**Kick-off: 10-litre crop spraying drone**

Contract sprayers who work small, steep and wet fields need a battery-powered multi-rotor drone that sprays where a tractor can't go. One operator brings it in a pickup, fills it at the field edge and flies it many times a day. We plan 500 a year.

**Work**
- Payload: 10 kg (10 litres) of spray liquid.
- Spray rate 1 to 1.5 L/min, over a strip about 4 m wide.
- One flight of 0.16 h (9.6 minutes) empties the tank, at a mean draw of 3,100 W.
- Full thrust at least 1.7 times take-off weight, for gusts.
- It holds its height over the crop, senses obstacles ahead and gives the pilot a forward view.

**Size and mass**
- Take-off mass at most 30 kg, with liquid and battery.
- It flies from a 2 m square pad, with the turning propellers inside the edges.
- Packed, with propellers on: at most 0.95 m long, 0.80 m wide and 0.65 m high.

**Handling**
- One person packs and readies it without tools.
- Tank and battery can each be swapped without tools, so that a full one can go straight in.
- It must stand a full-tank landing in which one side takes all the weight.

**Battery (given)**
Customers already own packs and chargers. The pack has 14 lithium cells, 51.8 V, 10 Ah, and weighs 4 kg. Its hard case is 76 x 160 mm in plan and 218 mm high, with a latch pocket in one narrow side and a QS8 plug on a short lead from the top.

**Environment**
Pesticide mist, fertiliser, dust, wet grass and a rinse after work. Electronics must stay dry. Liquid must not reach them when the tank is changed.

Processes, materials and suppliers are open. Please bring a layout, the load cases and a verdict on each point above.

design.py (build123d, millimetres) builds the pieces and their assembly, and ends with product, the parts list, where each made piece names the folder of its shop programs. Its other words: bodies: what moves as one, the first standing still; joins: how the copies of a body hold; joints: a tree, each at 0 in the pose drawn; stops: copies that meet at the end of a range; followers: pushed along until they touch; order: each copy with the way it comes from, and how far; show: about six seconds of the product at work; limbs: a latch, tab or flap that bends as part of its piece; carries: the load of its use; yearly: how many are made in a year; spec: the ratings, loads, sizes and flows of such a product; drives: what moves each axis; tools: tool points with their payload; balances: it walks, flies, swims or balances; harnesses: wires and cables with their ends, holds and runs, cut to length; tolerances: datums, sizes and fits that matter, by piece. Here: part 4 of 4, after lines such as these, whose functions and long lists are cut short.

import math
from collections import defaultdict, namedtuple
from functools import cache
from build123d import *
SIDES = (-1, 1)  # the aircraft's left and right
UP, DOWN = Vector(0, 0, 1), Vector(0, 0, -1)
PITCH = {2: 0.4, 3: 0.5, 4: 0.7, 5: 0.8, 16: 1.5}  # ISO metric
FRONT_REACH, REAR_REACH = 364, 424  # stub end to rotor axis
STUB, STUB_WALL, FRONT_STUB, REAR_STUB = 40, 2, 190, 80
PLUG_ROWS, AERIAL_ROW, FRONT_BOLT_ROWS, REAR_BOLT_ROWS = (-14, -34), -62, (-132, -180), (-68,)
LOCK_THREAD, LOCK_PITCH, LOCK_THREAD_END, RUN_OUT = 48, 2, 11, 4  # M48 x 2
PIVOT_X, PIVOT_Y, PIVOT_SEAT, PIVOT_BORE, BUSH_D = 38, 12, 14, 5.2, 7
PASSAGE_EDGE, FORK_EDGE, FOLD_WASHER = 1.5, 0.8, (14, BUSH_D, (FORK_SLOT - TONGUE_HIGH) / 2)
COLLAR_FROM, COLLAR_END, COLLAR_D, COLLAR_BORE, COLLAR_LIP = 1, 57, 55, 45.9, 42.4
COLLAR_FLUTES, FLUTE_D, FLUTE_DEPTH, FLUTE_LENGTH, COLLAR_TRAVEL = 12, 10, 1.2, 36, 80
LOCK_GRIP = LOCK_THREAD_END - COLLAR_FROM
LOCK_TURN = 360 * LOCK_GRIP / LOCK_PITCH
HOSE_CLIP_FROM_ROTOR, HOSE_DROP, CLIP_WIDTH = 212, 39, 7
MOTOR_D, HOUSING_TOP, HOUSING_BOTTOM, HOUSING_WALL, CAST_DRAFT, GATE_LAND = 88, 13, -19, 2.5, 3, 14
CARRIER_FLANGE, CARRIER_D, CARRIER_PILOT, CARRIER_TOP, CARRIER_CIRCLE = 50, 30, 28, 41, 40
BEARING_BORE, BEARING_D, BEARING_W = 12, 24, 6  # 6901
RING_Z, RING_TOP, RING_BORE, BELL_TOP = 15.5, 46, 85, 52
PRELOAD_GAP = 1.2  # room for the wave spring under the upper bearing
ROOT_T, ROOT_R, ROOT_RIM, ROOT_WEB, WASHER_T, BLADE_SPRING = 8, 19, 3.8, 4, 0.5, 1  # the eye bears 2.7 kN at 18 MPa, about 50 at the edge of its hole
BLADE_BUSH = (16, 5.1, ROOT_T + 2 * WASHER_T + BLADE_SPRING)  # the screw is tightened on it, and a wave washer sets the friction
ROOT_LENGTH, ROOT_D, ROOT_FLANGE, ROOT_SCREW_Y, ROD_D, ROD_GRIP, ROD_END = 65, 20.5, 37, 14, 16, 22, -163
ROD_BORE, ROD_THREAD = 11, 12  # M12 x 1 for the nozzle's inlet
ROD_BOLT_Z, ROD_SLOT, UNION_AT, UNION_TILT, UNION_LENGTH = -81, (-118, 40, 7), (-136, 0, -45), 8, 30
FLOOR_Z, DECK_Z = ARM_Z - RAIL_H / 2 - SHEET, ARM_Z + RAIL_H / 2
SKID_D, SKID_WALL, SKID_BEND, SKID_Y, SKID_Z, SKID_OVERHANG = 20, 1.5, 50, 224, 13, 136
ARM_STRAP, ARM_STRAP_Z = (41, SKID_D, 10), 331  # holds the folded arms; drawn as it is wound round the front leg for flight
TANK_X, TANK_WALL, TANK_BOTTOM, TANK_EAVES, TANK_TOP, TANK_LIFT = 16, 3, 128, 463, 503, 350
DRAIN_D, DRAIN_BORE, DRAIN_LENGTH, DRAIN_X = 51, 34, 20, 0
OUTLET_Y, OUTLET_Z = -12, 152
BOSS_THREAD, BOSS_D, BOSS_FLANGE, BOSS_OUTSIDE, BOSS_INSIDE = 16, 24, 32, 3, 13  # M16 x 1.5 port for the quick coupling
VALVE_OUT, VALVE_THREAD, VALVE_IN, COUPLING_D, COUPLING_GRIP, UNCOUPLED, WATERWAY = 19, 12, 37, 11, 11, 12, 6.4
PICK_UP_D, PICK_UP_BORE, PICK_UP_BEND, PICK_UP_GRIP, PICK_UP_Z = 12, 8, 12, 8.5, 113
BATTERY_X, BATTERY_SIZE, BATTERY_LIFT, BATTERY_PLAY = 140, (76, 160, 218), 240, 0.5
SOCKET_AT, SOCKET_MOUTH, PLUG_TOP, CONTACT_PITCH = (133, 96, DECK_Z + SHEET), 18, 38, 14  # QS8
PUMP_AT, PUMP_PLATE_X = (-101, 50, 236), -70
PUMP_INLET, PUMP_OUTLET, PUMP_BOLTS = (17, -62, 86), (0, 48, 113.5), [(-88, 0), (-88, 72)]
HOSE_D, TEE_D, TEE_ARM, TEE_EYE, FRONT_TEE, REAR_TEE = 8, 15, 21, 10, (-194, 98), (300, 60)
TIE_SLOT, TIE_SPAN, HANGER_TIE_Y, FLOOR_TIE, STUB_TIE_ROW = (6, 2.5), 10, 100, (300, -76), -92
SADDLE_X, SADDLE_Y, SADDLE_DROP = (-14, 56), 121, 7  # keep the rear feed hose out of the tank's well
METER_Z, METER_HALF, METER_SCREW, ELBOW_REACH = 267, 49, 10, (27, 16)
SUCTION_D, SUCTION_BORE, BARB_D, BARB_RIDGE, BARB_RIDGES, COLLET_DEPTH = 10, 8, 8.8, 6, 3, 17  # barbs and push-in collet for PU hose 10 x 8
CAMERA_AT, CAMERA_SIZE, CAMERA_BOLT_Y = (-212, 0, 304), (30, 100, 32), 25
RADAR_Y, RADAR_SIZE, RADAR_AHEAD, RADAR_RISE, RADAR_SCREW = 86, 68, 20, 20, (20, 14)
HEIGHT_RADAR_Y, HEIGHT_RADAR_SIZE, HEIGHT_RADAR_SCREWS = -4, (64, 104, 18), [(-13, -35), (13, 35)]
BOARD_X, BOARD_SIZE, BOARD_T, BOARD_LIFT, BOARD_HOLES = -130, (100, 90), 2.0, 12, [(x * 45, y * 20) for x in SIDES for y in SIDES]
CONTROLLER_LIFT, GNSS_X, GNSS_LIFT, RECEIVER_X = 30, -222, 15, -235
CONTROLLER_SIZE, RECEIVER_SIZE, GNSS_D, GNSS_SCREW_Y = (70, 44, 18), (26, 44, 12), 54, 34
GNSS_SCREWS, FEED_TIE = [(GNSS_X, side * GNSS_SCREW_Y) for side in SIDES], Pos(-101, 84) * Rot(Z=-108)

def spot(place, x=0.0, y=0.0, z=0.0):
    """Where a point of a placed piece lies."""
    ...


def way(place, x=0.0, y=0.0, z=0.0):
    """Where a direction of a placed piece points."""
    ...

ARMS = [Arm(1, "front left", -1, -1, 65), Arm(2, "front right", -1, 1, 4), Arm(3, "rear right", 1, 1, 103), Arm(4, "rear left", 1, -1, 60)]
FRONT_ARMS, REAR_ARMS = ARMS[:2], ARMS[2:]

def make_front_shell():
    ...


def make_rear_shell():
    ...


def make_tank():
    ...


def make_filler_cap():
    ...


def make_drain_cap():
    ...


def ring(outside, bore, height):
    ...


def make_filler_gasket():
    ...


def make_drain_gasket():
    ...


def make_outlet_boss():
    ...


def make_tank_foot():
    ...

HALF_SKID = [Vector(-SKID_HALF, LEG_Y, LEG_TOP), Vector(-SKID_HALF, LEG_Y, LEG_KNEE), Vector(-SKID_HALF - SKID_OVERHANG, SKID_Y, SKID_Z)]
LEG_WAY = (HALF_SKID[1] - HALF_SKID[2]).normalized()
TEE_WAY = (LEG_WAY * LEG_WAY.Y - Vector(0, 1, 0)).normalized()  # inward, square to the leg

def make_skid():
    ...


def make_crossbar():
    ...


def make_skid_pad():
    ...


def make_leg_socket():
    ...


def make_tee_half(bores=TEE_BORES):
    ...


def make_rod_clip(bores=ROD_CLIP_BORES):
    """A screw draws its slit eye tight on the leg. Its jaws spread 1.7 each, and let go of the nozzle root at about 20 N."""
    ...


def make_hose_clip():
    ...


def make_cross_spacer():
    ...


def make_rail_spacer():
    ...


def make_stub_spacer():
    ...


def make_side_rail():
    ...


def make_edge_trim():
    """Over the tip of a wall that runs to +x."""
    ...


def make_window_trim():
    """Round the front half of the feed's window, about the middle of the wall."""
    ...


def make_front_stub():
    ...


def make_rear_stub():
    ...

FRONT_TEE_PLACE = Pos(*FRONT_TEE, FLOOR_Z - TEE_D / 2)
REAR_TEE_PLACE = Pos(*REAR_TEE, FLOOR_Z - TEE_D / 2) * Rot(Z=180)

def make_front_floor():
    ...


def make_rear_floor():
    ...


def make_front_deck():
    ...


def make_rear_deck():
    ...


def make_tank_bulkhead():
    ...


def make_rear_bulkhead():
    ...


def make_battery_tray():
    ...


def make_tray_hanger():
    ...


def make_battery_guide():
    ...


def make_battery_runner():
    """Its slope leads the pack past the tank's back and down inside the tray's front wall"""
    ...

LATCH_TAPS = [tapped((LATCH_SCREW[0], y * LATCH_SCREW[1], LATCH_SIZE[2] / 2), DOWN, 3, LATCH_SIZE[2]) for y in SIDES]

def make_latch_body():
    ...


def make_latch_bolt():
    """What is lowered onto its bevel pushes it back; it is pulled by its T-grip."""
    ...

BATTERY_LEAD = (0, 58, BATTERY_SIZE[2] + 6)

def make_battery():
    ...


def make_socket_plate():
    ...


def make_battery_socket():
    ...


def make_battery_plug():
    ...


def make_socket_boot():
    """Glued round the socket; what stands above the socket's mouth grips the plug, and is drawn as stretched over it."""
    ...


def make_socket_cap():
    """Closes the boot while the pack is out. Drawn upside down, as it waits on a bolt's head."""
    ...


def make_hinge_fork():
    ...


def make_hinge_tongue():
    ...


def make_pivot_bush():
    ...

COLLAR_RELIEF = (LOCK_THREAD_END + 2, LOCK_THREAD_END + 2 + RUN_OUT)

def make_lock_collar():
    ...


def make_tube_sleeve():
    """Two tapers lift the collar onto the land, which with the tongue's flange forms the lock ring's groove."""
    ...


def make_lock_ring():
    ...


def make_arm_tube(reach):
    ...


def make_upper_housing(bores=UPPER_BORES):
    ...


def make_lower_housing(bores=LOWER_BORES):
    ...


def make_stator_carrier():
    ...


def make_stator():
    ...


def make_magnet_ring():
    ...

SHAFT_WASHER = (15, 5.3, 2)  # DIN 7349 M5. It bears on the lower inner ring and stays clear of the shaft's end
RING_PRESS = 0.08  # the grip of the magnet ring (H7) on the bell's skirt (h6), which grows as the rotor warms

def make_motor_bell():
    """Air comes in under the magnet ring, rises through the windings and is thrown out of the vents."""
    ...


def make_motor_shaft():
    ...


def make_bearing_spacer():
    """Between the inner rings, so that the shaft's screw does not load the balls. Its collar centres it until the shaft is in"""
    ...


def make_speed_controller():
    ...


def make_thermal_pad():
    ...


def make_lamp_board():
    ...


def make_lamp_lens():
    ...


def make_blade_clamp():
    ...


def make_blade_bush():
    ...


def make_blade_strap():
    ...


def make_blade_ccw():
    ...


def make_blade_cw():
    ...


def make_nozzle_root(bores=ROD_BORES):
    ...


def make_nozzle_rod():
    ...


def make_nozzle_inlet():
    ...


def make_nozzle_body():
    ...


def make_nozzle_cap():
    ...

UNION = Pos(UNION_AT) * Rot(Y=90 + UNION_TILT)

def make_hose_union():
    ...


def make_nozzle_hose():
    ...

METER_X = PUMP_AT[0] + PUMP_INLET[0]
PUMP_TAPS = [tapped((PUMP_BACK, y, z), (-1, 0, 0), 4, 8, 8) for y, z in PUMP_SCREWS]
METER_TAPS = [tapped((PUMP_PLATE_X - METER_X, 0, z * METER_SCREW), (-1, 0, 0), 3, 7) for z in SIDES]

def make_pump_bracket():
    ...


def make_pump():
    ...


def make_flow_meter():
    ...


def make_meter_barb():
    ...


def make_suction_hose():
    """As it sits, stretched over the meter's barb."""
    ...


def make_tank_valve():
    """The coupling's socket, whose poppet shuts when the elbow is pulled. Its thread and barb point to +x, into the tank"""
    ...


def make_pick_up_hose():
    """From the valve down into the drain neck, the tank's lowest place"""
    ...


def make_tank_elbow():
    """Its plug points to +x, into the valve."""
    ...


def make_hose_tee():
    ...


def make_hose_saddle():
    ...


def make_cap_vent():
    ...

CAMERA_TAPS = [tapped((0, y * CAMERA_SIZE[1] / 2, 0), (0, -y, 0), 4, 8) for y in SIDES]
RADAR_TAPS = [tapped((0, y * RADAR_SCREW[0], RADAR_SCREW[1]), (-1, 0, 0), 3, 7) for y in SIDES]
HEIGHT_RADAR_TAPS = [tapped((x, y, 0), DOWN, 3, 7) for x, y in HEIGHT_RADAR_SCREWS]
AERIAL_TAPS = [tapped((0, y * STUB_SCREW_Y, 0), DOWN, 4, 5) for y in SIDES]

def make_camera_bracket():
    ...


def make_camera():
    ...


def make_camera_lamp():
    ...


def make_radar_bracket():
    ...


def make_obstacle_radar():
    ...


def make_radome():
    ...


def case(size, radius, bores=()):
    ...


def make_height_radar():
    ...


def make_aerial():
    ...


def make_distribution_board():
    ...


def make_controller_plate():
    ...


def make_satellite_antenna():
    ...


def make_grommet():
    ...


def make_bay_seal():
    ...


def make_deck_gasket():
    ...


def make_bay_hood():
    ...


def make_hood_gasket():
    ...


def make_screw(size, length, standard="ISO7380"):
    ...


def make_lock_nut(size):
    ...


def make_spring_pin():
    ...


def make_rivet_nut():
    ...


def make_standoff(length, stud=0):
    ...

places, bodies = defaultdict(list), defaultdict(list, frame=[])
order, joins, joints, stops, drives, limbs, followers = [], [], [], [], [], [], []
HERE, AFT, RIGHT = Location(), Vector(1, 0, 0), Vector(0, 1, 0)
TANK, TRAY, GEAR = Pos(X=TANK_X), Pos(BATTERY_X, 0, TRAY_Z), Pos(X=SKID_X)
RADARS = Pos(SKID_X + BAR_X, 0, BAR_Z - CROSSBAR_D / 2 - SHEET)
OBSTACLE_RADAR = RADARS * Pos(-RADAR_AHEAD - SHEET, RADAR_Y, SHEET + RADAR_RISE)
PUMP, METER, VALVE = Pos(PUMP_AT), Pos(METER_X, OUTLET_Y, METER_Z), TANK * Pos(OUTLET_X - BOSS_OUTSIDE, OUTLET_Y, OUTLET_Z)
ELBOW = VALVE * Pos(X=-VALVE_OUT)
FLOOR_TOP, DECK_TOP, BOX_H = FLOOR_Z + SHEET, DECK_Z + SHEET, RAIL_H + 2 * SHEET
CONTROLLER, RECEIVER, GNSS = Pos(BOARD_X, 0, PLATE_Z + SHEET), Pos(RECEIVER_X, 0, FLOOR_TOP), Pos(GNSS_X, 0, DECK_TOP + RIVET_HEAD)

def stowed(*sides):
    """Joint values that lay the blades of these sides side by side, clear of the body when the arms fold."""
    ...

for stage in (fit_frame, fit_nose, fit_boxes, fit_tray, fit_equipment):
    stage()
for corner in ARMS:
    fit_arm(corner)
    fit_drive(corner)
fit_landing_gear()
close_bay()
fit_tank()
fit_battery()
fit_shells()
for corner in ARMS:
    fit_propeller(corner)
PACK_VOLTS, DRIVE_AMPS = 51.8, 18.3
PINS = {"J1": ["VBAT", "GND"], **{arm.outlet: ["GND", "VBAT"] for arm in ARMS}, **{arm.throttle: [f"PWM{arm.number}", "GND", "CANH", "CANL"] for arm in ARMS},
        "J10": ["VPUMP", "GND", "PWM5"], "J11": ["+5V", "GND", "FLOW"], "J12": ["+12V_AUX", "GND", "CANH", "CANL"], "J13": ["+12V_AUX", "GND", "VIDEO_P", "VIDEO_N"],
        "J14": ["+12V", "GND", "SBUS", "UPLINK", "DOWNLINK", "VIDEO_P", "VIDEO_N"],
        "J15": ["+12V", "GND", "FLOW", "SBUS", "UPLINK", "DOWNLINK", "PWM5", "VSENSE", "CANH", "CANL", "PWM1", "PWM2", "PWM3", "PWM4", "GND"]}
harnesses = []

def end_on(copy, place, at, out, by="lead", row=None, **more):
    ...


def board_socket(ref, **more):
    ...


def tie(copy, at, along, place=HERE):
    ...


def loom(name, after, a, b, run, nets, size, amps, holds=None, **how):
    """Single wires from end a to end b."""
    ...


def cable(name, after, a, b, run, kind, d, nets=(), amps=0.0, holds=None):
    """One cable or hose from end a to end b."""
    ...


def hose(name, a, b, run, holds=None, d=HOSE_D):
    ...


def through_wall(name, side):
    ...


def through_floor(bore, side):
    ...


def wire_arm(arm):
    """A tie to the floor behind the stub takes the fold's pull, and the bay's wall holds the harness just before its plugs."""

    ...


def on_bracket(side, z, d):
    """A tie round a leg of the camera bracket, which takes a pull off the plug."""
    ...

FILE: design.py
def wire_body():
    pack = PINS["J1"], "AWG6 silicone", 75
    loom("battery lead", "Battery plug-1", end_on("Battery-1", TRAY, BATTERY_LEAD, UP, row=AFT, pitch=9),
         end_on("Battery plug-1", Pos(SOCKET_AT), (0, 0, PLUG_TOP), UP, "solder", row=AFT, pitch=CONTACT_PITCH), [150, (137, 80, 515)], *pack, cover="braid")
    # The socket's terminals get adhesive-lined shrink tube, and neutral-cure silicone fills the slot round them. Neither is drawn.
    loom("main feed", "Bay seal-1", end_on("Battery socket-1", Pos(SOCKET_AT), (0, 0, 0), DOWN, "solder", row=AFT, pitch=CONTACT_PITCH), board_socket("J1"),
         [255, (112, 100, 392), (80, 111, 394), (45, 121, 396), (-62, 121, 400), "wall", 24.5, "deck", 99, (-104, 50, 409), (-106, 22, 411)], *pack,
         {"wall": through_wall("feed", 1), "deck": tie("Front deck-1", (0, 0, DECK_Z - 7.5), AFT, FEED_TIE)}, cover="braid")
    long, wide, high = CONTROLLER_SIZE
    loom("controller link", "Flight controller-1", board_socket("J15"), end_on("Flight controller-1", CONTROLLER, (-20, -wide / 2, high / 2), -RIGHT, "JST GH 15", row=AFT),
         [55, (-153, -42, 418)], PINS["J15"], "AWG28", 0.45)
    loom("receiver link", "Receiver-1", board_socket("J14"), end_on("Receiver-1", RECEIVER, (RECEIVER_SIZE[0] / 2, 0, 7), AFT, "JST GH 7", row=RIGHT),
         [44], PINS["J14"], "AWG28", 0.25, cover="twisted")
    cable("satellite antenna", "Flight controller-1", end_on("Satellite antenna-1", GNSS, (0, GNSS_D / 2, GNSS_LIFT + 4), RIGHT),
          end_on("Flight controller-1", CONTROLLER, (-20, wide / 2, high / 2), RIGHT, "JST GH 4", row=AFT), [125, (-186, 66, 432)],
          "4x0.08 screened cable", 3.2, ["+5V_GNSS", "GND", "GNSS_H", "GNSS_L"], 0.1)
    for arm in FRONT_ARMS:
        s = arm.side
        cable(arm.name + " aerial", f"Aerial-{arm.number}", end_on("Receiver-1", RECEIVER, (0, s * RECEIVER_SIZE[1] / 2, 7), RIGHT * s, "SMA"),
              end_on(f"Aerial-{arm.number}", arm.root, (AERIAL_ROW - 5.5, 0, -STUB / 2 - 2.5), -AFT),
              [60, (-232, s * 60, 392), "floor", 150, (-210, s * 100, 352), (-180, s * 160, 362), "stub", 34], "coax RG178", 1.8,
              holds={**through_floor("coax", s), "stub": tie(f"Front stub-{arm.number}", (STUB_TIE_ROW - 8, 2 * arm.hand, -STUB / 2 - 1), AFT, arm.root)})
    cable("pump", "Pump-1", end_on("Pump-1", PUMP, (-26, 0, 55), -AFT), board_socket("J10"),
          [95, "bracket", 50, "floor", 72, (-224, 52, 400)], "3x0.5 flex cable", 4.8, PINS["J10"], 1.2, on_bracket(1, 330, 4.8) | through_floor("thick", 1))
    cable("flow meter", "@meter", end_on("Flow meter-1", METER, (PUMP_PLATE_X - METER_X - 29, 0, 0), -AFT), board_socket("J11"),
          [150, "bracket", 47, "floor", 80, (-218, -52, 398)], "3x0.22 flex cable", 4.8, PINS["J11"], 0.02, on_bracket(-1, 335, 4.8) | through_floor("thick", -1))
    cable("camera", "Camera-1", end_on("Camera-1", Pos(CAMERA_AT), (CAMERA_SIZE[0] / 2, 0, 0), AFT), board_socket("J13", keyed="labelled"),
          [118, (-163, -36, 296), "bracket", 55, "floor", 95, (-195, -80, 402)], "4x0.14 screened cable", 3.6, PINS["J13"], 0.5, on_bracket(-1, 327, 3.6) | through_floor("thin", -1))
    knee, off = GEAR.position + HALF_SKID[1], SKID_D / 2 + 2
    inward = Vector(TEE_WAY) * off
    down_leg = {"knee": tie("Skid-2", knee - LEG_WAY * 35 + inward, -LEG_WAY), "leg": tie("Skid-2", knee - LEG_WAY * 75 + inward, -LEG_WAY)}
    cable("radar feed", "@radars", board_socket("J12", keyed="labelled"), end_on("Obstacle radar-1", OBSTACLE_RADAR, (0, 0, 28), AFT, "M5 4"),
          [95, (-195, 80, 402), "floor", 185, (-180, 105, 325), (-115, 112, 305), "knee", 40.5, "leg", 100], "4x0.14 screened cable", 3.6, PINS["J12"], 0.35,
          down_leg | through_floor("thin", 1))
    cable("radar link", "@radars", end_on("Obstacle radar-1", OBSTACLE_RADAR, (-8, -RADAR_SIZE / 2, 0), -RIGHT, "M5 4"),
          end_on("Height radar-1", RADARS, (-HEIGHT_RADAR_SIZE[0] / 2, -24, -8), -AFT), [165, spot(RADARS, -62, -8, 10)], "4x0.14 screened cable", 3.6, PINS["J12"], 0.13)

def lay_hoses():
    def port(copy, place, at, out):
        return end_on(copy, place, at, out, "fitting")

    def tee(front, x, y):
        return port("Hose tee-1" if front else "Hose tee-2", FRONT_TEE_PLACE if front else REAR_TEE_PLACE, (x * TEE_ARM, y * TEE_ARM, 0), (x, y, 0))

    def outlet(x):
        return port("Pump-1", PUMP, Vector(PUMP_OUTLET) + AFT * x * TEE_ARM, AFT * x)

    hose("tank hose", port("Tank elbow-1", ELBOW, (-ELBOW_REACH[0], 0, ELBOW_REACH[1]), UP), port("Flow meter barb-2", METER, (0, 0, -METER_HALF), DOWN), [50.8], d=SUCTION_D)
    hose("front feed hose", outlet(-1), tee(True, 1, 0), [55])
    saddles = {f"saddle {k}": {"by": f"Hose saddle-{k}", "at": (x, SADDLE_Y, FLOOR_TOP - SADDLE_DROP), "along": AFT} for k, x in enumerate(SADDLE_X, 1)}
    hose("rear feed hose", outlet(1), tee(False, 1, 0), [75.5, "saddle 1", 70.1, "saddle 2", 87.6, "hanger", 148],
         {**saddles, "hanger": tie("Tray hanger-2", (BATTERY_X, HANGER_TIE_Y, FLOOR_Z - HOSE_D / 2), AFT)})
    for arm in ARMS:
        holds = {"clip": {"by": arm.clip, "at": spot(arm.drive, -HOSE_CLIP_FROM_ROTOR, 0, -HOSE_DROP), "along": way(arm.root, 1)}}
        if arm.front:
            holds["stub"] = tie(f"Front stub-{arm.number}", (STUB_TIE_ROW, -10 * arm.hand, -(STUB + HOSE_D + 1) / 2), AFT, arm.root)
            run = [*([76] if arm.side > 0 else [283, (-188, -40, 360), (-184, -150, 358)]), "stub", 255]
        elif arm.side < 0:
            holds["floor"] = tie("Rear floor-1", (*FLOOR_TIE, FLOOR_Z - HOSE_D / 2), -RIGHT)
            run = [116, "floor", 325]
        else:
            run = [320]
        hose(arm.name + " hose", tee(arm.front, 0, arm.side if arm.front else -arm.side), port(arm.union, arm.drive * UNION, (0, 0, -UNION_LENGTH / 2), DOWN),
             [*run, spot(arm.root, PIVOT_X, 0, -HOSE_DROP - 6), "clip", 62], holds)


for corner in ARMS:
    wire_arm(corner)
wire_body()
lay_hoses()


# ---------------------------------------------------------------- parts list

def made(material, finish, **more):
    return {"material": material, "finish": finish, **more}


def bought(name, material, finish, grams, **more):
    return {"bought": name, "material": material, "finish": finish, "grams": grams, **more}


def stainless(name):
    return {"bought": name, "material": "stainless steel 304", "finish": "stainless steel"}


def thread(male, d, pitch, start, end):
    return {"male": male, "d": d, "pitch": pitch, "from": start, "to": end}


def tapped_holes(bores):
    return [thread(False, b.tap, PITCH[b.tap], b.at, Vector(b.at) + Vector(b.along) * b.thread) for b in bores]


MACHINED, FOLDED, TUBING = (("aluminium " + grade, "black anodised") for grade in ("6061-T6", "5052-H32", "6063-T6"))
BLACK, YELLOW = "black plastic", "#f7e014 plastic"
MOTOR = "frameless brushless outrunner motor 8120, 100 KV, 14S 52 V, 36 slots and 42 magnets"
NOZZLE = "flat fan spray nozzle 110-01 with diaphragm check valve, bayonet cap and M12 x 1 push-in inlet"
FLOW_METER = "turbine flow meter 0.3 to 6 L/min, 5 V, with brass barbs for 8 mm bore"
CAMERA = "pilot camera with two LED lamps, 12 V 6 W, IP67"
RADAR = "obstacle radar 77 GHz, 12 V 2.5 W, CAN, IP67"
LATCH = "spring slam latch with T-grip, 10 mm stroke, its spring pressing 4 N when shut and 8 N when open, holds 400 N"
COUPLING = "self-sealing quick coupling 1/4 inch, 8 bar: socket M16 x 1.5 with face seal, thumb latch and 8 mm barb; plug elbow with push-in collet for 10 mm tube"

PIECES = {
    "Side rail": made(*TUBING),
    "Tank bulkhead": made(*FOLDED),
    "Rear bulkhead": made(*FOLDED),
    "Front floor": made(*FOLDED),
    "Rear floor": made(*FOLDED),
    "Front deck": made(*FOLDED),
    "Rear deck": made(*FOLDED),
    "Cross spacer": made(*MACHINED),
    "Rail spacer": made(*MACHINED),
    "Stub spacer": made(MACHINED[0], "aluminium"),  # left undyed, to tell it from the rail spacer
    "Front stub": made(*TUBING),
    "Rear stub": made(*TUBING),
    "Front shell": made("ASA", YELLOW),
    "Rear shell": made("ASA", YELLOW),
    "Hinge fork": made(*MACHINED, threads=[thread(True, LOCK_THREAD, LOCK_PITCH, (0, 0, 0), (LOCK_THREAD_END, 0, 0))]),
    "Hinge tongue": made(*MACHINED),
    "Lock collar": made(*MACHINED, threads=[thread(False, LOCK_THREAD, LOCK_PITCH, (COLLAR_FROM, 0, 0), (COLLAR_RELIEF[0], 0, 0))]),
    "Pivot bush": made("brass C360", "brass"),
    "Fold washer": bought("nylon friction washer 7 x 14 x 1", "PA6", "white plastic", 0.13),
    "Lock ring": {"bought": "ORING 38x2", "material": "rubber EPDM", "finish": "black rubber"},
    "Tube sleeve": made(*MACHINED),
    "Front arm tube": bought("carbon fibre tube 35 x 32, 266 long, cut and drilled", "carbon fibre", "#26282b plastic", 65),
    "Rear arm tube": bought("carbon fibre tube 35 x 32, 326 long, cut and drilled", "carbon fibre", "#26282b plastic", 80),
    "Hose clip": made("TPU", "black rubber"),
    "Upper housing": made("aluminium A380", "black paint"),
    "Lower housing": made("aluminium A380", "black paint"),
    "Stator carrier": made(*MACHINED),
    "Motor bell": made(*MACHINED),
    "Motor shaft": made("stainless steel 303", "stainless steel"),
    "Stator": bought(MOTOR, "copper on silicon steel", "copper", 400),
    "Magnet ring": bought(MOTOR, "steel", "black paint", 150),
    "Bearing outer ring": {"bought": "BEARING 6901"},  # with its balls and seals
    "Bearing inner ring": {"bought": "BEARING 6901"},
    "Bearing spacer": made("stainless steel 303", "stainless steel"),
    "Bearing spring": bought("wave washer 19.5 x 23.7 x 0.3, stainless, free height 2.4, 40 N at its fitted 1.2", "stainless steel", "stainless steel", 0.35),
    "Shaft washer": bought("thick washer DIN 7349 M5, 15 x 2, 200 HV, zinc steel", "steel", "zinc steel", 2.4),
    "Speed controller": bought("potted FOC speed controller 14S 61 V 80 A on an aluminium base, with CAN and 12 V lamp output", "aluminium and epoxy", "dark grey plastic", 45),
    "Thermal pad": bought("self-adhesive thermal gap pad 50 x 36, 0.75 pressed to 0.5, 3 W/mK", "silicone", "#7fa6c9 plastic", 3),
    "Lamp board": made("FR4", "green plastic"),
    "Lamp lens": made("PC", "#35f060 plastic"),
    "Blade clamp": made(*MACHINED),
    "Blade strap": made("aluminium 6061-T6", "aluminium"),
    "Blade bush": made("stainless steel 303", "stainless steel"),
    "Blade CCW": made("PA6-GF30", "#4a4c50 plastic"),
    "Blade CW": made("PA6-GF30", "#4a4c50 plastic"),
    "Blade washer": bought("ptfe-faced steel thrust washer 16.3 x 26 x 0.5", "ptfe on steel", "white plastic", 1),
    "Blade spring": bought("wave washer 16.3 x 22 x 0.3, stainless, free height 1.6, 70 N at its fitted 1.0", "stainless steel", "stainless steel", 0.3),
    "Nozzle root": made("PA6-GF30", BLACK),
    "Nozzle rod": made(*TUBING),
    "Nozzle inlet": bought(NOZZLE, "stainless steel", "stainless steel", 12, threads=[thread(True, ROD_THREAD, 1, (0, 0, 0), (0, 0, ROD_THREAD))]),
    "Nozzle body": bought(NOZZLE, "acetal", BLACK, 24),
    "Nozzle cap": bought(NOZZLE, "acetal", "#f4c400 plastic", 10),
    "Nozzle hose": bought("PU hose 6x4, 190 long", "polyurethane", "#dfe6d2 plastic", 3.5, flexible=True, tube=6),
    "Hose union": bought("push-in reducing union, 8 to 6 mm tube, 10 bar", "acetal", BLACK, 5),
    "Hose tee": bought("push-in tee with mounting eye, 8 mm tube, 10 bar", "acetal", BLACK, 12),
    "Hose saddle": bought("self-adhesive nylon saddle for 8 mm hose", "PA6", BLACK, 1.2),
    "Leg socket": made(*MACHINED),
    "Skid": made("aluminium 6061-T6", "black paint"),
    "Crossbar": made("aluminium 6061-T6", "black paint"),
    "Skid pad": made("rubber EPDM", "black rubber"),
    "Tee half": made("PA6-GF30", BLACK),
    "Rod clip": made("acetal (POM)", BLACK),
    "Arm strap": bought("EPDM strap 10 x 3, 330 long, with button and holes", "rubber EPDM", "black rubber", 12, flexible=True),
    "Tank": made("HDPE", "#eceeec plastic"),
    "Outlet boss": made("HDPE", "#eceeec plastic", threads=[thread(False, BOSS_THREAD, PITCH[BOSS_THREAD], (-BOSS_OUTSIDE, 0, 0), (BOSS_INSIDE, 0, 0))]),
    "Tank foot": made("HDPE", BLACK),
    "Filler cap": bought("ribbed canister cap S83 x 4, with vent hole", "PP", "#2b2b30 plastic", 34),
    "Drain cap": bought("ribbed canister cap S51 x 4", "PP", BLACK, 15),
    "Filler gasket": bought("EPDM flat gasket 80 x 62 x 2", "rubber EPDM", "black rubber", 4),
    "Drain gasket": bought("EPDM flat gasket 48 x 34 x 2", "rubber EPDM", "black rubber", 1.7),
    "Cap vent": bought("snap-in duckbill vent valve for a 6 mm hole", "silicone", "black rubber", 0.5, flexible=True),
    "Tank valve": bought(COUPLING, "acetal", "white plastic", 13,
                         threads=[thread(True, BOSS_THREAD, PITCH[BOSS_THREAD], (0, 0, 0), (VALVE_THREAD, 0, 0))]),
    "Pick-up hose": bought("EPDM elbow hose 12 x 8, with a 50 mesh strainer in its foot", "rubber EPDM", "black rubber", 4.5, flexible=True),
    "Tank elbow": bought(COUPLING, "acetal", "white plastic", 12),
    "Pump bracket": made(*FOLDED),
    "Pump": bought("brushless diaphragm pump 14S 52 V 60 W, 5 L/min, 3.5 bar, IP67, with push-in elbow and tee", "PP and aluminium", BLACK, 388, threads=tapped_holes(PUMP_TAPS)),
    "Flow meter": bought(FLOW_METER, "acetal", "white plastic", 30, threads=tapped_holes(METER_TAPS)),
    "Flow meter barb": bought(FLOW_METER, "brass", "brass", 15),
    "Suction hose": bought("PU hose 10x8, 41 long", "polyurethane", "#dfe6d2 plastic", 1.4, flexible=True, tube=10),
    "Battery tray": made(*FOLDED),
    "Tray hanger": made(*FOLDED),
    "Battery guide": made("acetal (POM)", BLACK),
    "Battery runner": made("acetal (POM)", BLACK),
    "Latch body": bought(LATCH, "aluminium", "black anodised", 28, threads=tapped_holes(LATCH_TAPS)),
    "Latch bolt": bought(LATCH, "acetal", BLACK, 7),
    "Battery": bought("lithium battery pack 14S 51.8 V 10 Ah 25C in an aluminium hard case, with protection, fuse, thermistor and power switch", "aluminium and cells", "#d9d8d2 plastic", 4000),
    "Socket plate": made(*FOLDED),
    "Battery socket": bought("QS8 anti-spark panel socket, 110 A continuous, 300 A peak", "nylon", BLACK, 28),
    "Battery plug": bought("QS8 anti-spark plug, 110 A continuous, 300 A peak", "nylon and brass", BLACK, 26),
    "Socket boot": bought("EPDM boot for a QS8 socket and plug, 32 x 17 inside, 23 high, moulded to order", "rubber EPDM", "black rubber", 6, flexible=True),
    "Socket cap": bought("EPDM cap for the socket's boot, 32 x 17 x 14, moulded to order", "rubber EPDM", "black rubber", 9, flexible=True),
    "Distribution board": made("FR4", "green plastic"),
    "Controller plate": made(*FOLDED),
    "Board standoff": bought("brass pillar M3 x 12, tapped through", "brass", "brass", 2, threads=[thread(False, 3, 0.5, (0, 0, 0), (0, 0, BOARD_LIFT))]),
    "Plate standoff": bought("brass pillar M3 x 30 with a stud of 6", "brass", "brass", 6.5,
                             threads=[thread(True, 3, 0.5, (0, 0, 0), (0, 0, -6)), thread(False, 3, 0.5, (0, 0, CONTROLLER_LIFT), (0, 0, CONTROLLER_LIFT - 8))]),
    "Flight controller": bought("agricultural flight controller 12 V 5 W, with gyroscopes and barometer, IP65, on adhesive damping pads", "aluminium", "#b02a2a paint", 85),
    "Receiver": bought("radio for control, two-way telemetry and video, 2.4 GHz, 12 V 3 W", "aluminium", "dark grey paint", 25),
    "Satellite antenna": bought("GNSS antenna with compass, 5 V 0.5 W, on its round tray", "ABS", BLACK, 45),
    "Aerial": bought("whip aerial 2.4 GHz with flange foot", "ABS", BLACK, 9, threads=tapped_holes(AERIAL_TAPS)),
    "Camera bracket": made(*FOLDED),
    "Camera": bought(CAMERA, "ABS", BLACK, 75, threads=tapped_holes(CAMERA_TAPS)),
    "Camera lamp": bought(CAMERA, "PC", "white plastic", 0.7),
    "Radar bracket": made(*FOLDED),
    "Obstacle radar": bought(RADAR, "aluminium", BLACK, 85, threads=tapped_holes(RADAR_TAPS)),
    "Radome": bought(RADAR, "PC", "#55585c plastic", 6),
    "Height radar": bought("terrain-following radar 24 GHz, 12 V 1.5 W, CAN, IP67", "ABS", BLACK, 95, threads=tapped_holes(HEIGHT_RADAR_TAPS)),
    "Rivet nut": bought("blind rivet insert M3 with flat head, for a 5 mm hole", "steel", "zinc steel", 0.9, threads=[thread(False, 3, 0.5, (0, 0, 0), (0, 0, -6))]),
    "Spring pin": bought("slotted spring pin ISO 8752 6 x 45, 6.5 across when free", "stainless steel", "stainless steel", 6.3),
    "Edge trim": bought("EPDM edge trim for a 1.5 mm panel, 36 long", "rubber EPDM", "black rubber", 0.7, flexible=True),
    "Window trim": bought("EPDM grommet strip for a 1.5 mm panel, 80 long", "rubber EPDM", "black rubber", 0.9, flexible=True),
    "Grommet": bought("split EPDM sealing grommet for a 20 mm hole in a 2 mm panel, for three cables", "rubber EPDM", "black rubber", 2.8, flexible=True),
    "Bay seal": bought("firm self-adhesive closed-cell EPDM foam strip 12 x 38, 730 long, punched and slit for the harnesses", "EPDM foam", "black rubber", 50),
    "Deck gasket": bought("soft self-adhesive closed-cell EPDM foam tape 12 x 3, 730 long", "EPDM foam", "black rubber", 3),
    "Bay hood": made("ABS", BLACK),
    "Hood gasket": bought("self-adhesive closed-cell EPDM foam tape 11 x 1.6", "EPDM foam", "black rubber", 1.6),
    "Screw M2x5": stainless("ISO7045 M2x5"),
    "Screw M3x6": stainless("ISO7380 M3x6"),
    "Screw M3x8": stainless("ISO7380 M3x8"),
    "Screw M3x10": stainless("ISO7380 M3x10"),
    "Screw M3x12": stainless("ISO7380 M3x12"),
    "Screw M3x16": stainless("ISO7380 M3x16"),
    "Screw M3x25": stainless("ISO7380 M3x25"),
    "Screw M3x30": stainless("ISO7380 M3x30"),
    "Screw M4x8": stainless("ISO7380 M4x8"),
    "Screw M4x10": stainless("ISO7380 M4x10"),
    "Screw M4x12": stainless("ISO7380 M4x12"),
    "Screw M4x25": stainless("ISO7380 M4x25"),
    "Screw M4x35": stainless("ISO7380 M4x35"),
    "Screw M4x40": stainless("ISO7380 M4x40"),
    "Screw M4x45": stainless("ISO7380 M4x45"),
    "Screw M4x50": stainless("ISO4762 M4x50"),
    "Screw M5x10": stainless("ISO7380 M5x10"),
    "Screw M5x20": stainless("ISO4762 M5x20"),
    "Screw M5x30": stainless("ISO7380 M5x30"),
    "Lock nut M3": stainless("ISO10511 M3"),
    "Lock nut M4": stainless("ISO10511 M4"),
}


def copies(piece, shape):
    return [place * shape for place in places[piece]]


if __name__ == "__main__":
    assembly = Compound(children=[
        *copies("Side rail", make_side_rail()),  # Side rail
        *copies("Tank bulkhead", make_tank_bulkhead()),  # Tank bulkhead
        *copies("Rear bulkhead", make_rear_bulkhead()),  # Rear bulkhead
        *copies("Front floor", make_front_floor()),  # Front floor
        *copies("Rear floor", make_rear_floor()),  # Rear floor
        *copies("Front deck", make_front_deck()),  # Front deck
        *copies("Rear deck", make_rear_deck()),  # Rear deck
        *copies("Cross spacer", make_cross_spacer()),  # Cross spacer
        *copies("Rail spacer", make_rail_spacer()),  # Rail spacer
        *copies("Stub spacer", make_stub_spacer()),  # Stub spacer
        *copies("Front stub", make_front_stub()),  # Front stub
        *copies("Rear stub", make_rear_stub()),  # Rear stub
        *copies("Front shell", make_front_shell()),  # Front shell
        *copies("Rear shell", make_rear_shell()),  # Rear shell
        *copies("Hinge fork", make_hinge_fork()),  # Hinge fork
        *copies("Hinge tongue", make_hinge_tongue()),  # Hinge tongue
        *copies("Lock collar", make_lock_collar()),  # Lock collar
        *copies("Pivot bush", make_pivot_bush()),  # Pivot bush
        *copies("Fold washer", ring(*FOLD_WASHER)),  # Fold washer
        *copies("Lock ring", make_lock_ring()),  # Lock ring
        *copies("Tube sleeve", make_tube_sleeve()),  # Tube sleeve
        *copies("Front arm tube", make_arm_tube(FRONT_REACH)),  # Front arm tube
        *copies("Rear arm tube", make_arm_tube(REAR_REACH)),  # Rear arm tube
        *copies("Hose clip", make_hose_clip()),  # Hose clip
        *copies("Upper housing", make_upper_housing()),  # Upper housing
        *copies("Lower housing", make_lower_housing()),  # Lower housing
        *copies("Stator carrier", make_stator_carrier()),  # Stator carrier
        *copies("Motor bell", make_motor_bell()),  # Motor bell
        *copies("Motor shaft", make_motor_shaft()),  # Motor shaft
        *copies("Stator", make_stator()),  # Stator
        *copies("Magnet ring", make_magnet_ring()),  # Magnet ring
        *copies("Bearing outer ring", ring(BEARING_D, 16.4, BEARING_W)),  # Bearing outer ring
        *copies("Bearing inner ring", ring(15.8, BEARING_BORE, BEARING_W)),  # Bearing inner ring
        *copies("Bearing spacer", make_bearing_spacer()),  # Bearing spacer
        *copies("Bearing spring", ring(BEARING_D - 0.3, 19.5, PRELOAD_GAP)),  # Bearing spring
        *copies("Shaft washer", ring(*SHAFT_WASHER)),  # Shaft washer
        *copies("Speed controller", make_speed_controller()),  # Speed controller
        *copies("Thermal pad", make_thermal_pad()),  # Thermal pad
        *copies("Lamp board", make_lamp_board()),  # Lamp board
        *copies("Lamp lens", make_lamp_lens()),  # Lamp lens
        *copies("Blade clamp", make_blade_clamp()),  # Blade clamp
        *copies("Blade strap", make_blade_strap()),  # Blade strap
        *copies("Blade bush", make_blade_bush()),  # Blade bush
        *copies("Blade CCW", make_blade_ccw()),  # Blade CCW
        *copies("Blade CW", make_blade_cw()),  # Blade CW
        *copies("Blade washer", ring(26, BLADE_BUSH[0] + 0.3, WASHER_T)),  # Blade washer
        *copies("Blade spring", ring(22, BLADE_BUSH[0] + 0.3, BLADE_SPRING)),  # Blade spring
        *copies("Nozzle root", make_nozzle_root()),  # Nozzle root
        *copies("Nozzle rod", make_nozzle_rod()),  # Nozzle rod
        *copies("Nozzle inlet", make_nozzle_inlet()),  # Nozzle inlet
        *copies("Nozzle body", make_nozzle_body()),  # Nozzle body
        *copies("Nozzle cap", make_nozzle_cap()),  # Nozzle cap
        *copies("Nozzle hose", make_nozzle_hose()),  # Nozzle hose
        *copies("Hose union", make_hose_union()),  # Hose union
        *copies("Hose tee", make_hose_tee()),  # Hose tee
        *copies("Hose saddle", make_hose_saddle()),  # Hose saddle
        *copies("Leg socket", make_leg_socket()),  # Leg socket
        *copies("Skid", make_skid()),  # Skid
        *copies("Crossbar", make_crossbar()),  # Crossbar
        *copies("Skid pad", make_skid_pad()),  # Skid pad
        *copies("Tee half", make_tee_half()),  # Tee half
        *copies("Rod clip", make_rod_clip()),  # Rod clip
        *copies("Arm strap", ring(*ARM_STRAP)),  # Arm strap
        *copies("Tank", make_tank()),  # Tank
        *copies("Outlet boss", make_outlet_boss()),  # Outlet boss
        *copies("Tank foot", make_tank_foot()),  # Tank foot
        *copies("Filler cap", make_filler_cap()),  # Filler cap
        *copies("Drain cap", make_drain_cap()),  # Drain cap
        *copies("Filler gasket", make_filler_gasket()),  # Filler gasket
        *copies("Drain gasket", make_drain_gasket()),  # Drain gasket
        *copies("Cap vent", make_cap_vent()),  # Cap vent
        *copies("Tank valve", make_tank_valve()),  # Tank valve
        *copies("Pick-up hose", make_pick_up_hose()),  # Pick-up hose
        *copies("Tank elbow", make_tank_elbow()),  # Tank elbow
        *copies("Pump bracket", make_pump_bracket()),  # Pump bracket
        *copies("Pump", make_pump()),  # Pump
        *copies("Flow meter", make_flow_meter()),  # Flow meter
        *copies("Flow meter barb", make_meter_barb()),  # Flow meter barb
        *copies("Suction hose", make_suction_hose()),  # Suction hose
        *copies("Battery tray", make_battery_tray()),  # Battery tray
        *copies("Tray hanger", make_tray_hanger()),  # Tray hanger
        *copies("Battery guide", make_battery_guide()),  # Battery guide
        *copies("Battery runner", make_battery_runner()),  # Battery runner
        *copies("Latch body", make_latch_body()),  # Latch body
        *copies("Latch bolt", make_latch_bolt()),  # Latch bolt
        *copies("Battery", make_battery()),  # Battery
        *copies("Socket plate", make_socket_plate()),  # Socket plate
        *copies("Battery socket", make_battery_socket()),  # Battery socket
        *copies("Battery plug", make_battery_plug()),  # Battery plug
        *copies("Socket boot", make_socket_boot()),  # Socket boot
        *copies("Socket cap", make_socket_cap()),  # Socket cap
        *copies("Distribution board", make_distribution_board()),  # Distribution board
        *copies("Controller plate", make_controller_plate()),  # Controller plate
        *copies("Board standoff", make_standoff(BOARD_LIFT)),  # Board standoff
        *copies("Plate standoff", make_standoff(CONTROLLER_LIFT, 6)),  # Plate standoff
        *copies("Flight controller", case(CONTROLLER_SIZE, 5)),  # Flight controller
        *copies("Receiver", case(RECEIVER_SIZE, 3)),  # Receiver
        *copies("Satellite antenna", make_satellite_antenna()),  # Satellite antenna
        *copies("Aerial", make_aerial()),  # Aerial
        *copies("Camera bracket", make_camera_bracket()),  # Camera bracket
        *copies("Camera", make_camera()),  # Camera
        *copies("Camera lamp", make_camera_lamp()),  # Camera lamp
        *copies("Radar bracket", make_radar_bracket()),  # Radar bracket
        *copies("Obstacle radar", make_obstacle_radar()),  # Obstacle radar
        *copies("Radome", make_radome()),  # Radome
        *copies("Height radar", make_height_radar()),  # Height radar
        *copies("Rivet nut", make_rivet_nut()),  # Rivet nut
        *copies("Spring pin", make_spring_pin()),  # Spring pin
        *copies("Edge trim", make_edge_trim()),  # Edge trim
        *copies("Window trim", make_window_trim()),  # Window trim
        *copies("Grommet", make_grommet()),  # Grommet
        *copies("Bay seal", make_bay_seal()),  # Bay seal
        *copies("Deck gasket", make_deck_gasket()),  # Deck gasket
        *copies("Bay hood", make_bay_hood()),  # Bay hood
        *copies("Hood gasket", make_hood_gasket()),  # Hood gasket
        *copies("Screw M2x5", make_screw(2, 5, "ISO7045")),  # Screw M2x5
        *copies("Screw M3x6", make_screw(3, 6)),  # Screw M3x6
        *copies("Screw M3x8", make_screw(3, 8)),  # Screw M3x8
        *copies("Screw M3x10", make_screw(3, 10)),  # Screw M3x10
        *copies("Screw M3x12", make_screw(3, 12)),  # Screw M3x12
        *copies("Screw M3x16", make_screw(3, 16)),  # Screw M3x16
        *copies("Screw M3x25", make_screw(3, 25)),  # Screw M3x25
        *copies("Screw M3x30", make_screw(3, 30)),  # Screw M3x30
        *copies("Screw M4x8", make_screw(4, 8)),  # Screw M4x8
        *copies("Screw M4x10", make_screw(4, 10)),  # Screw M4x10
        *copies("Screw M4x12", make_screw(4, 12)),  # Screw M4x12
        *copies("Screw M4x25", make_screw(4, 25)),  # Screw M4x25
        *copies("Screw M4x35", make_screw(4, 35)),  # Screw M4x35
        *copies("Screw M4x40", make_screw(4, 40)),  # Screw M4x40
        *copies("Screw M4x45", make_screw(4, 45)),  # Screw M4x45
        *copies("Screw M4x50", make_screw(4, 50, "ISO4762")),  # Screw M4x50
        *copies("Screw M5x10", make_screw(5, 10)),  # Screw M5x10
        *copies("Screw M5x20", make_screw(5, 20, "ISO4762")),  # Screw M5x20
        *copies("Screw M5x30", make_screw(5, 30)),  # Screw M5x30
        *copies("Lock nut M3", make_lock_nut(3)),  # Lock nut M3
        *copies("Lock nut M4", make_lock_nut(4)),  # Lock nut M4
    ])

product = {
    "name": "Four-rotor crop spraying drone, 10 litres",
    "yearly": 500,
    "pieces": {name: entry if "bought" in entry else {"folder": name.lower().replace(" ", "_"), **entry} for name, entry in PIECES.items()},
    "bodies": dict(bodies),
    "joins": joins,
    "joints": joints,
    "stops": stops,
    "limbs": limbs,
    "followers": followers,
    "drives": drives,
    "harnesses": harnesses,
    "order": order,
    "tolerances": {"Motor bell": {"features": [{"at": [(RING_BORE + RING_PRESS) / 2, 0, (CARRIER_TOP + RING_TOP) / 2], "size": "h6"}]}},
    "balances": True,
    "tools": [{"on": "Tank-1", "at": [TANK_X, 0, (TANK_BOTTOM + TANK_TOP) / 2], "payload_kg": 10}],
    "carries": [{"on": ["Tank-1"], "newtons": 100}],
    "show": [{"move": {arm.name + " rotor": arm.spin * 1080 for arm in ARMS}, "seconds": 2.5, "steady": True},
             {"move": {joint: value + sum(arm.spin * 1080 for arm in ARMS if joint == arm.name + " rotor") for joint, value in stowed(*SIDES).items()}, "seconds": 1},
             {"move": {arm.name + move: to for arm in ARMS for move, to in ((" lock.turn", LOCK_TURN), (" lock.slide", LOCK_GRIP))}, "seconds": 0.6},
             {"move": {arm.name + " lock.slide": COLLAR_TRAVEL for arm in ARMS}, "seconds": 0.4},
             {"move": {arm.name + " fold": arm.fold for arm in REAR_ARMS}, "seconds": 1.2},
             {"move": {arm.name + " fold": arm.fold for arm in FRONT_ARMS}, "seconds": 1.2}],
    "spec": {"grams": 17000,  # 13 kg net, and the battery; the tank is empty
             "size": [None, None, 580], "volts": PACK_VOLTS, "watts": 3100, "run_hours": 0.16,  # means over a flight that empties the tank
             "flows": [{"of": "water", "bar": 0.05, "in": spot(TANK, DRAIN_X, OUTLET_Y, PICK_UP_Z + 2), "out": spot(ELBOW, -ELBOW_REACH[0], 0, ELBOW_REACH[1] - 2), "bore": 6},
                       {"of": "water", "bar": 3.5, "in": spot(ARMS[0].drive * UNION, z=2 - UNION_LENGTH / 2), "out": spot(ARMS[0].drive, z=ROD_END - 69), "bore": 3}],
             "loads": [{"on": arm.upper, "newtons": 135, "way": UP, "at": spot(arm.drive, z=HOUSING_TOP)} for arm in ARMS]},  # full thrust
}
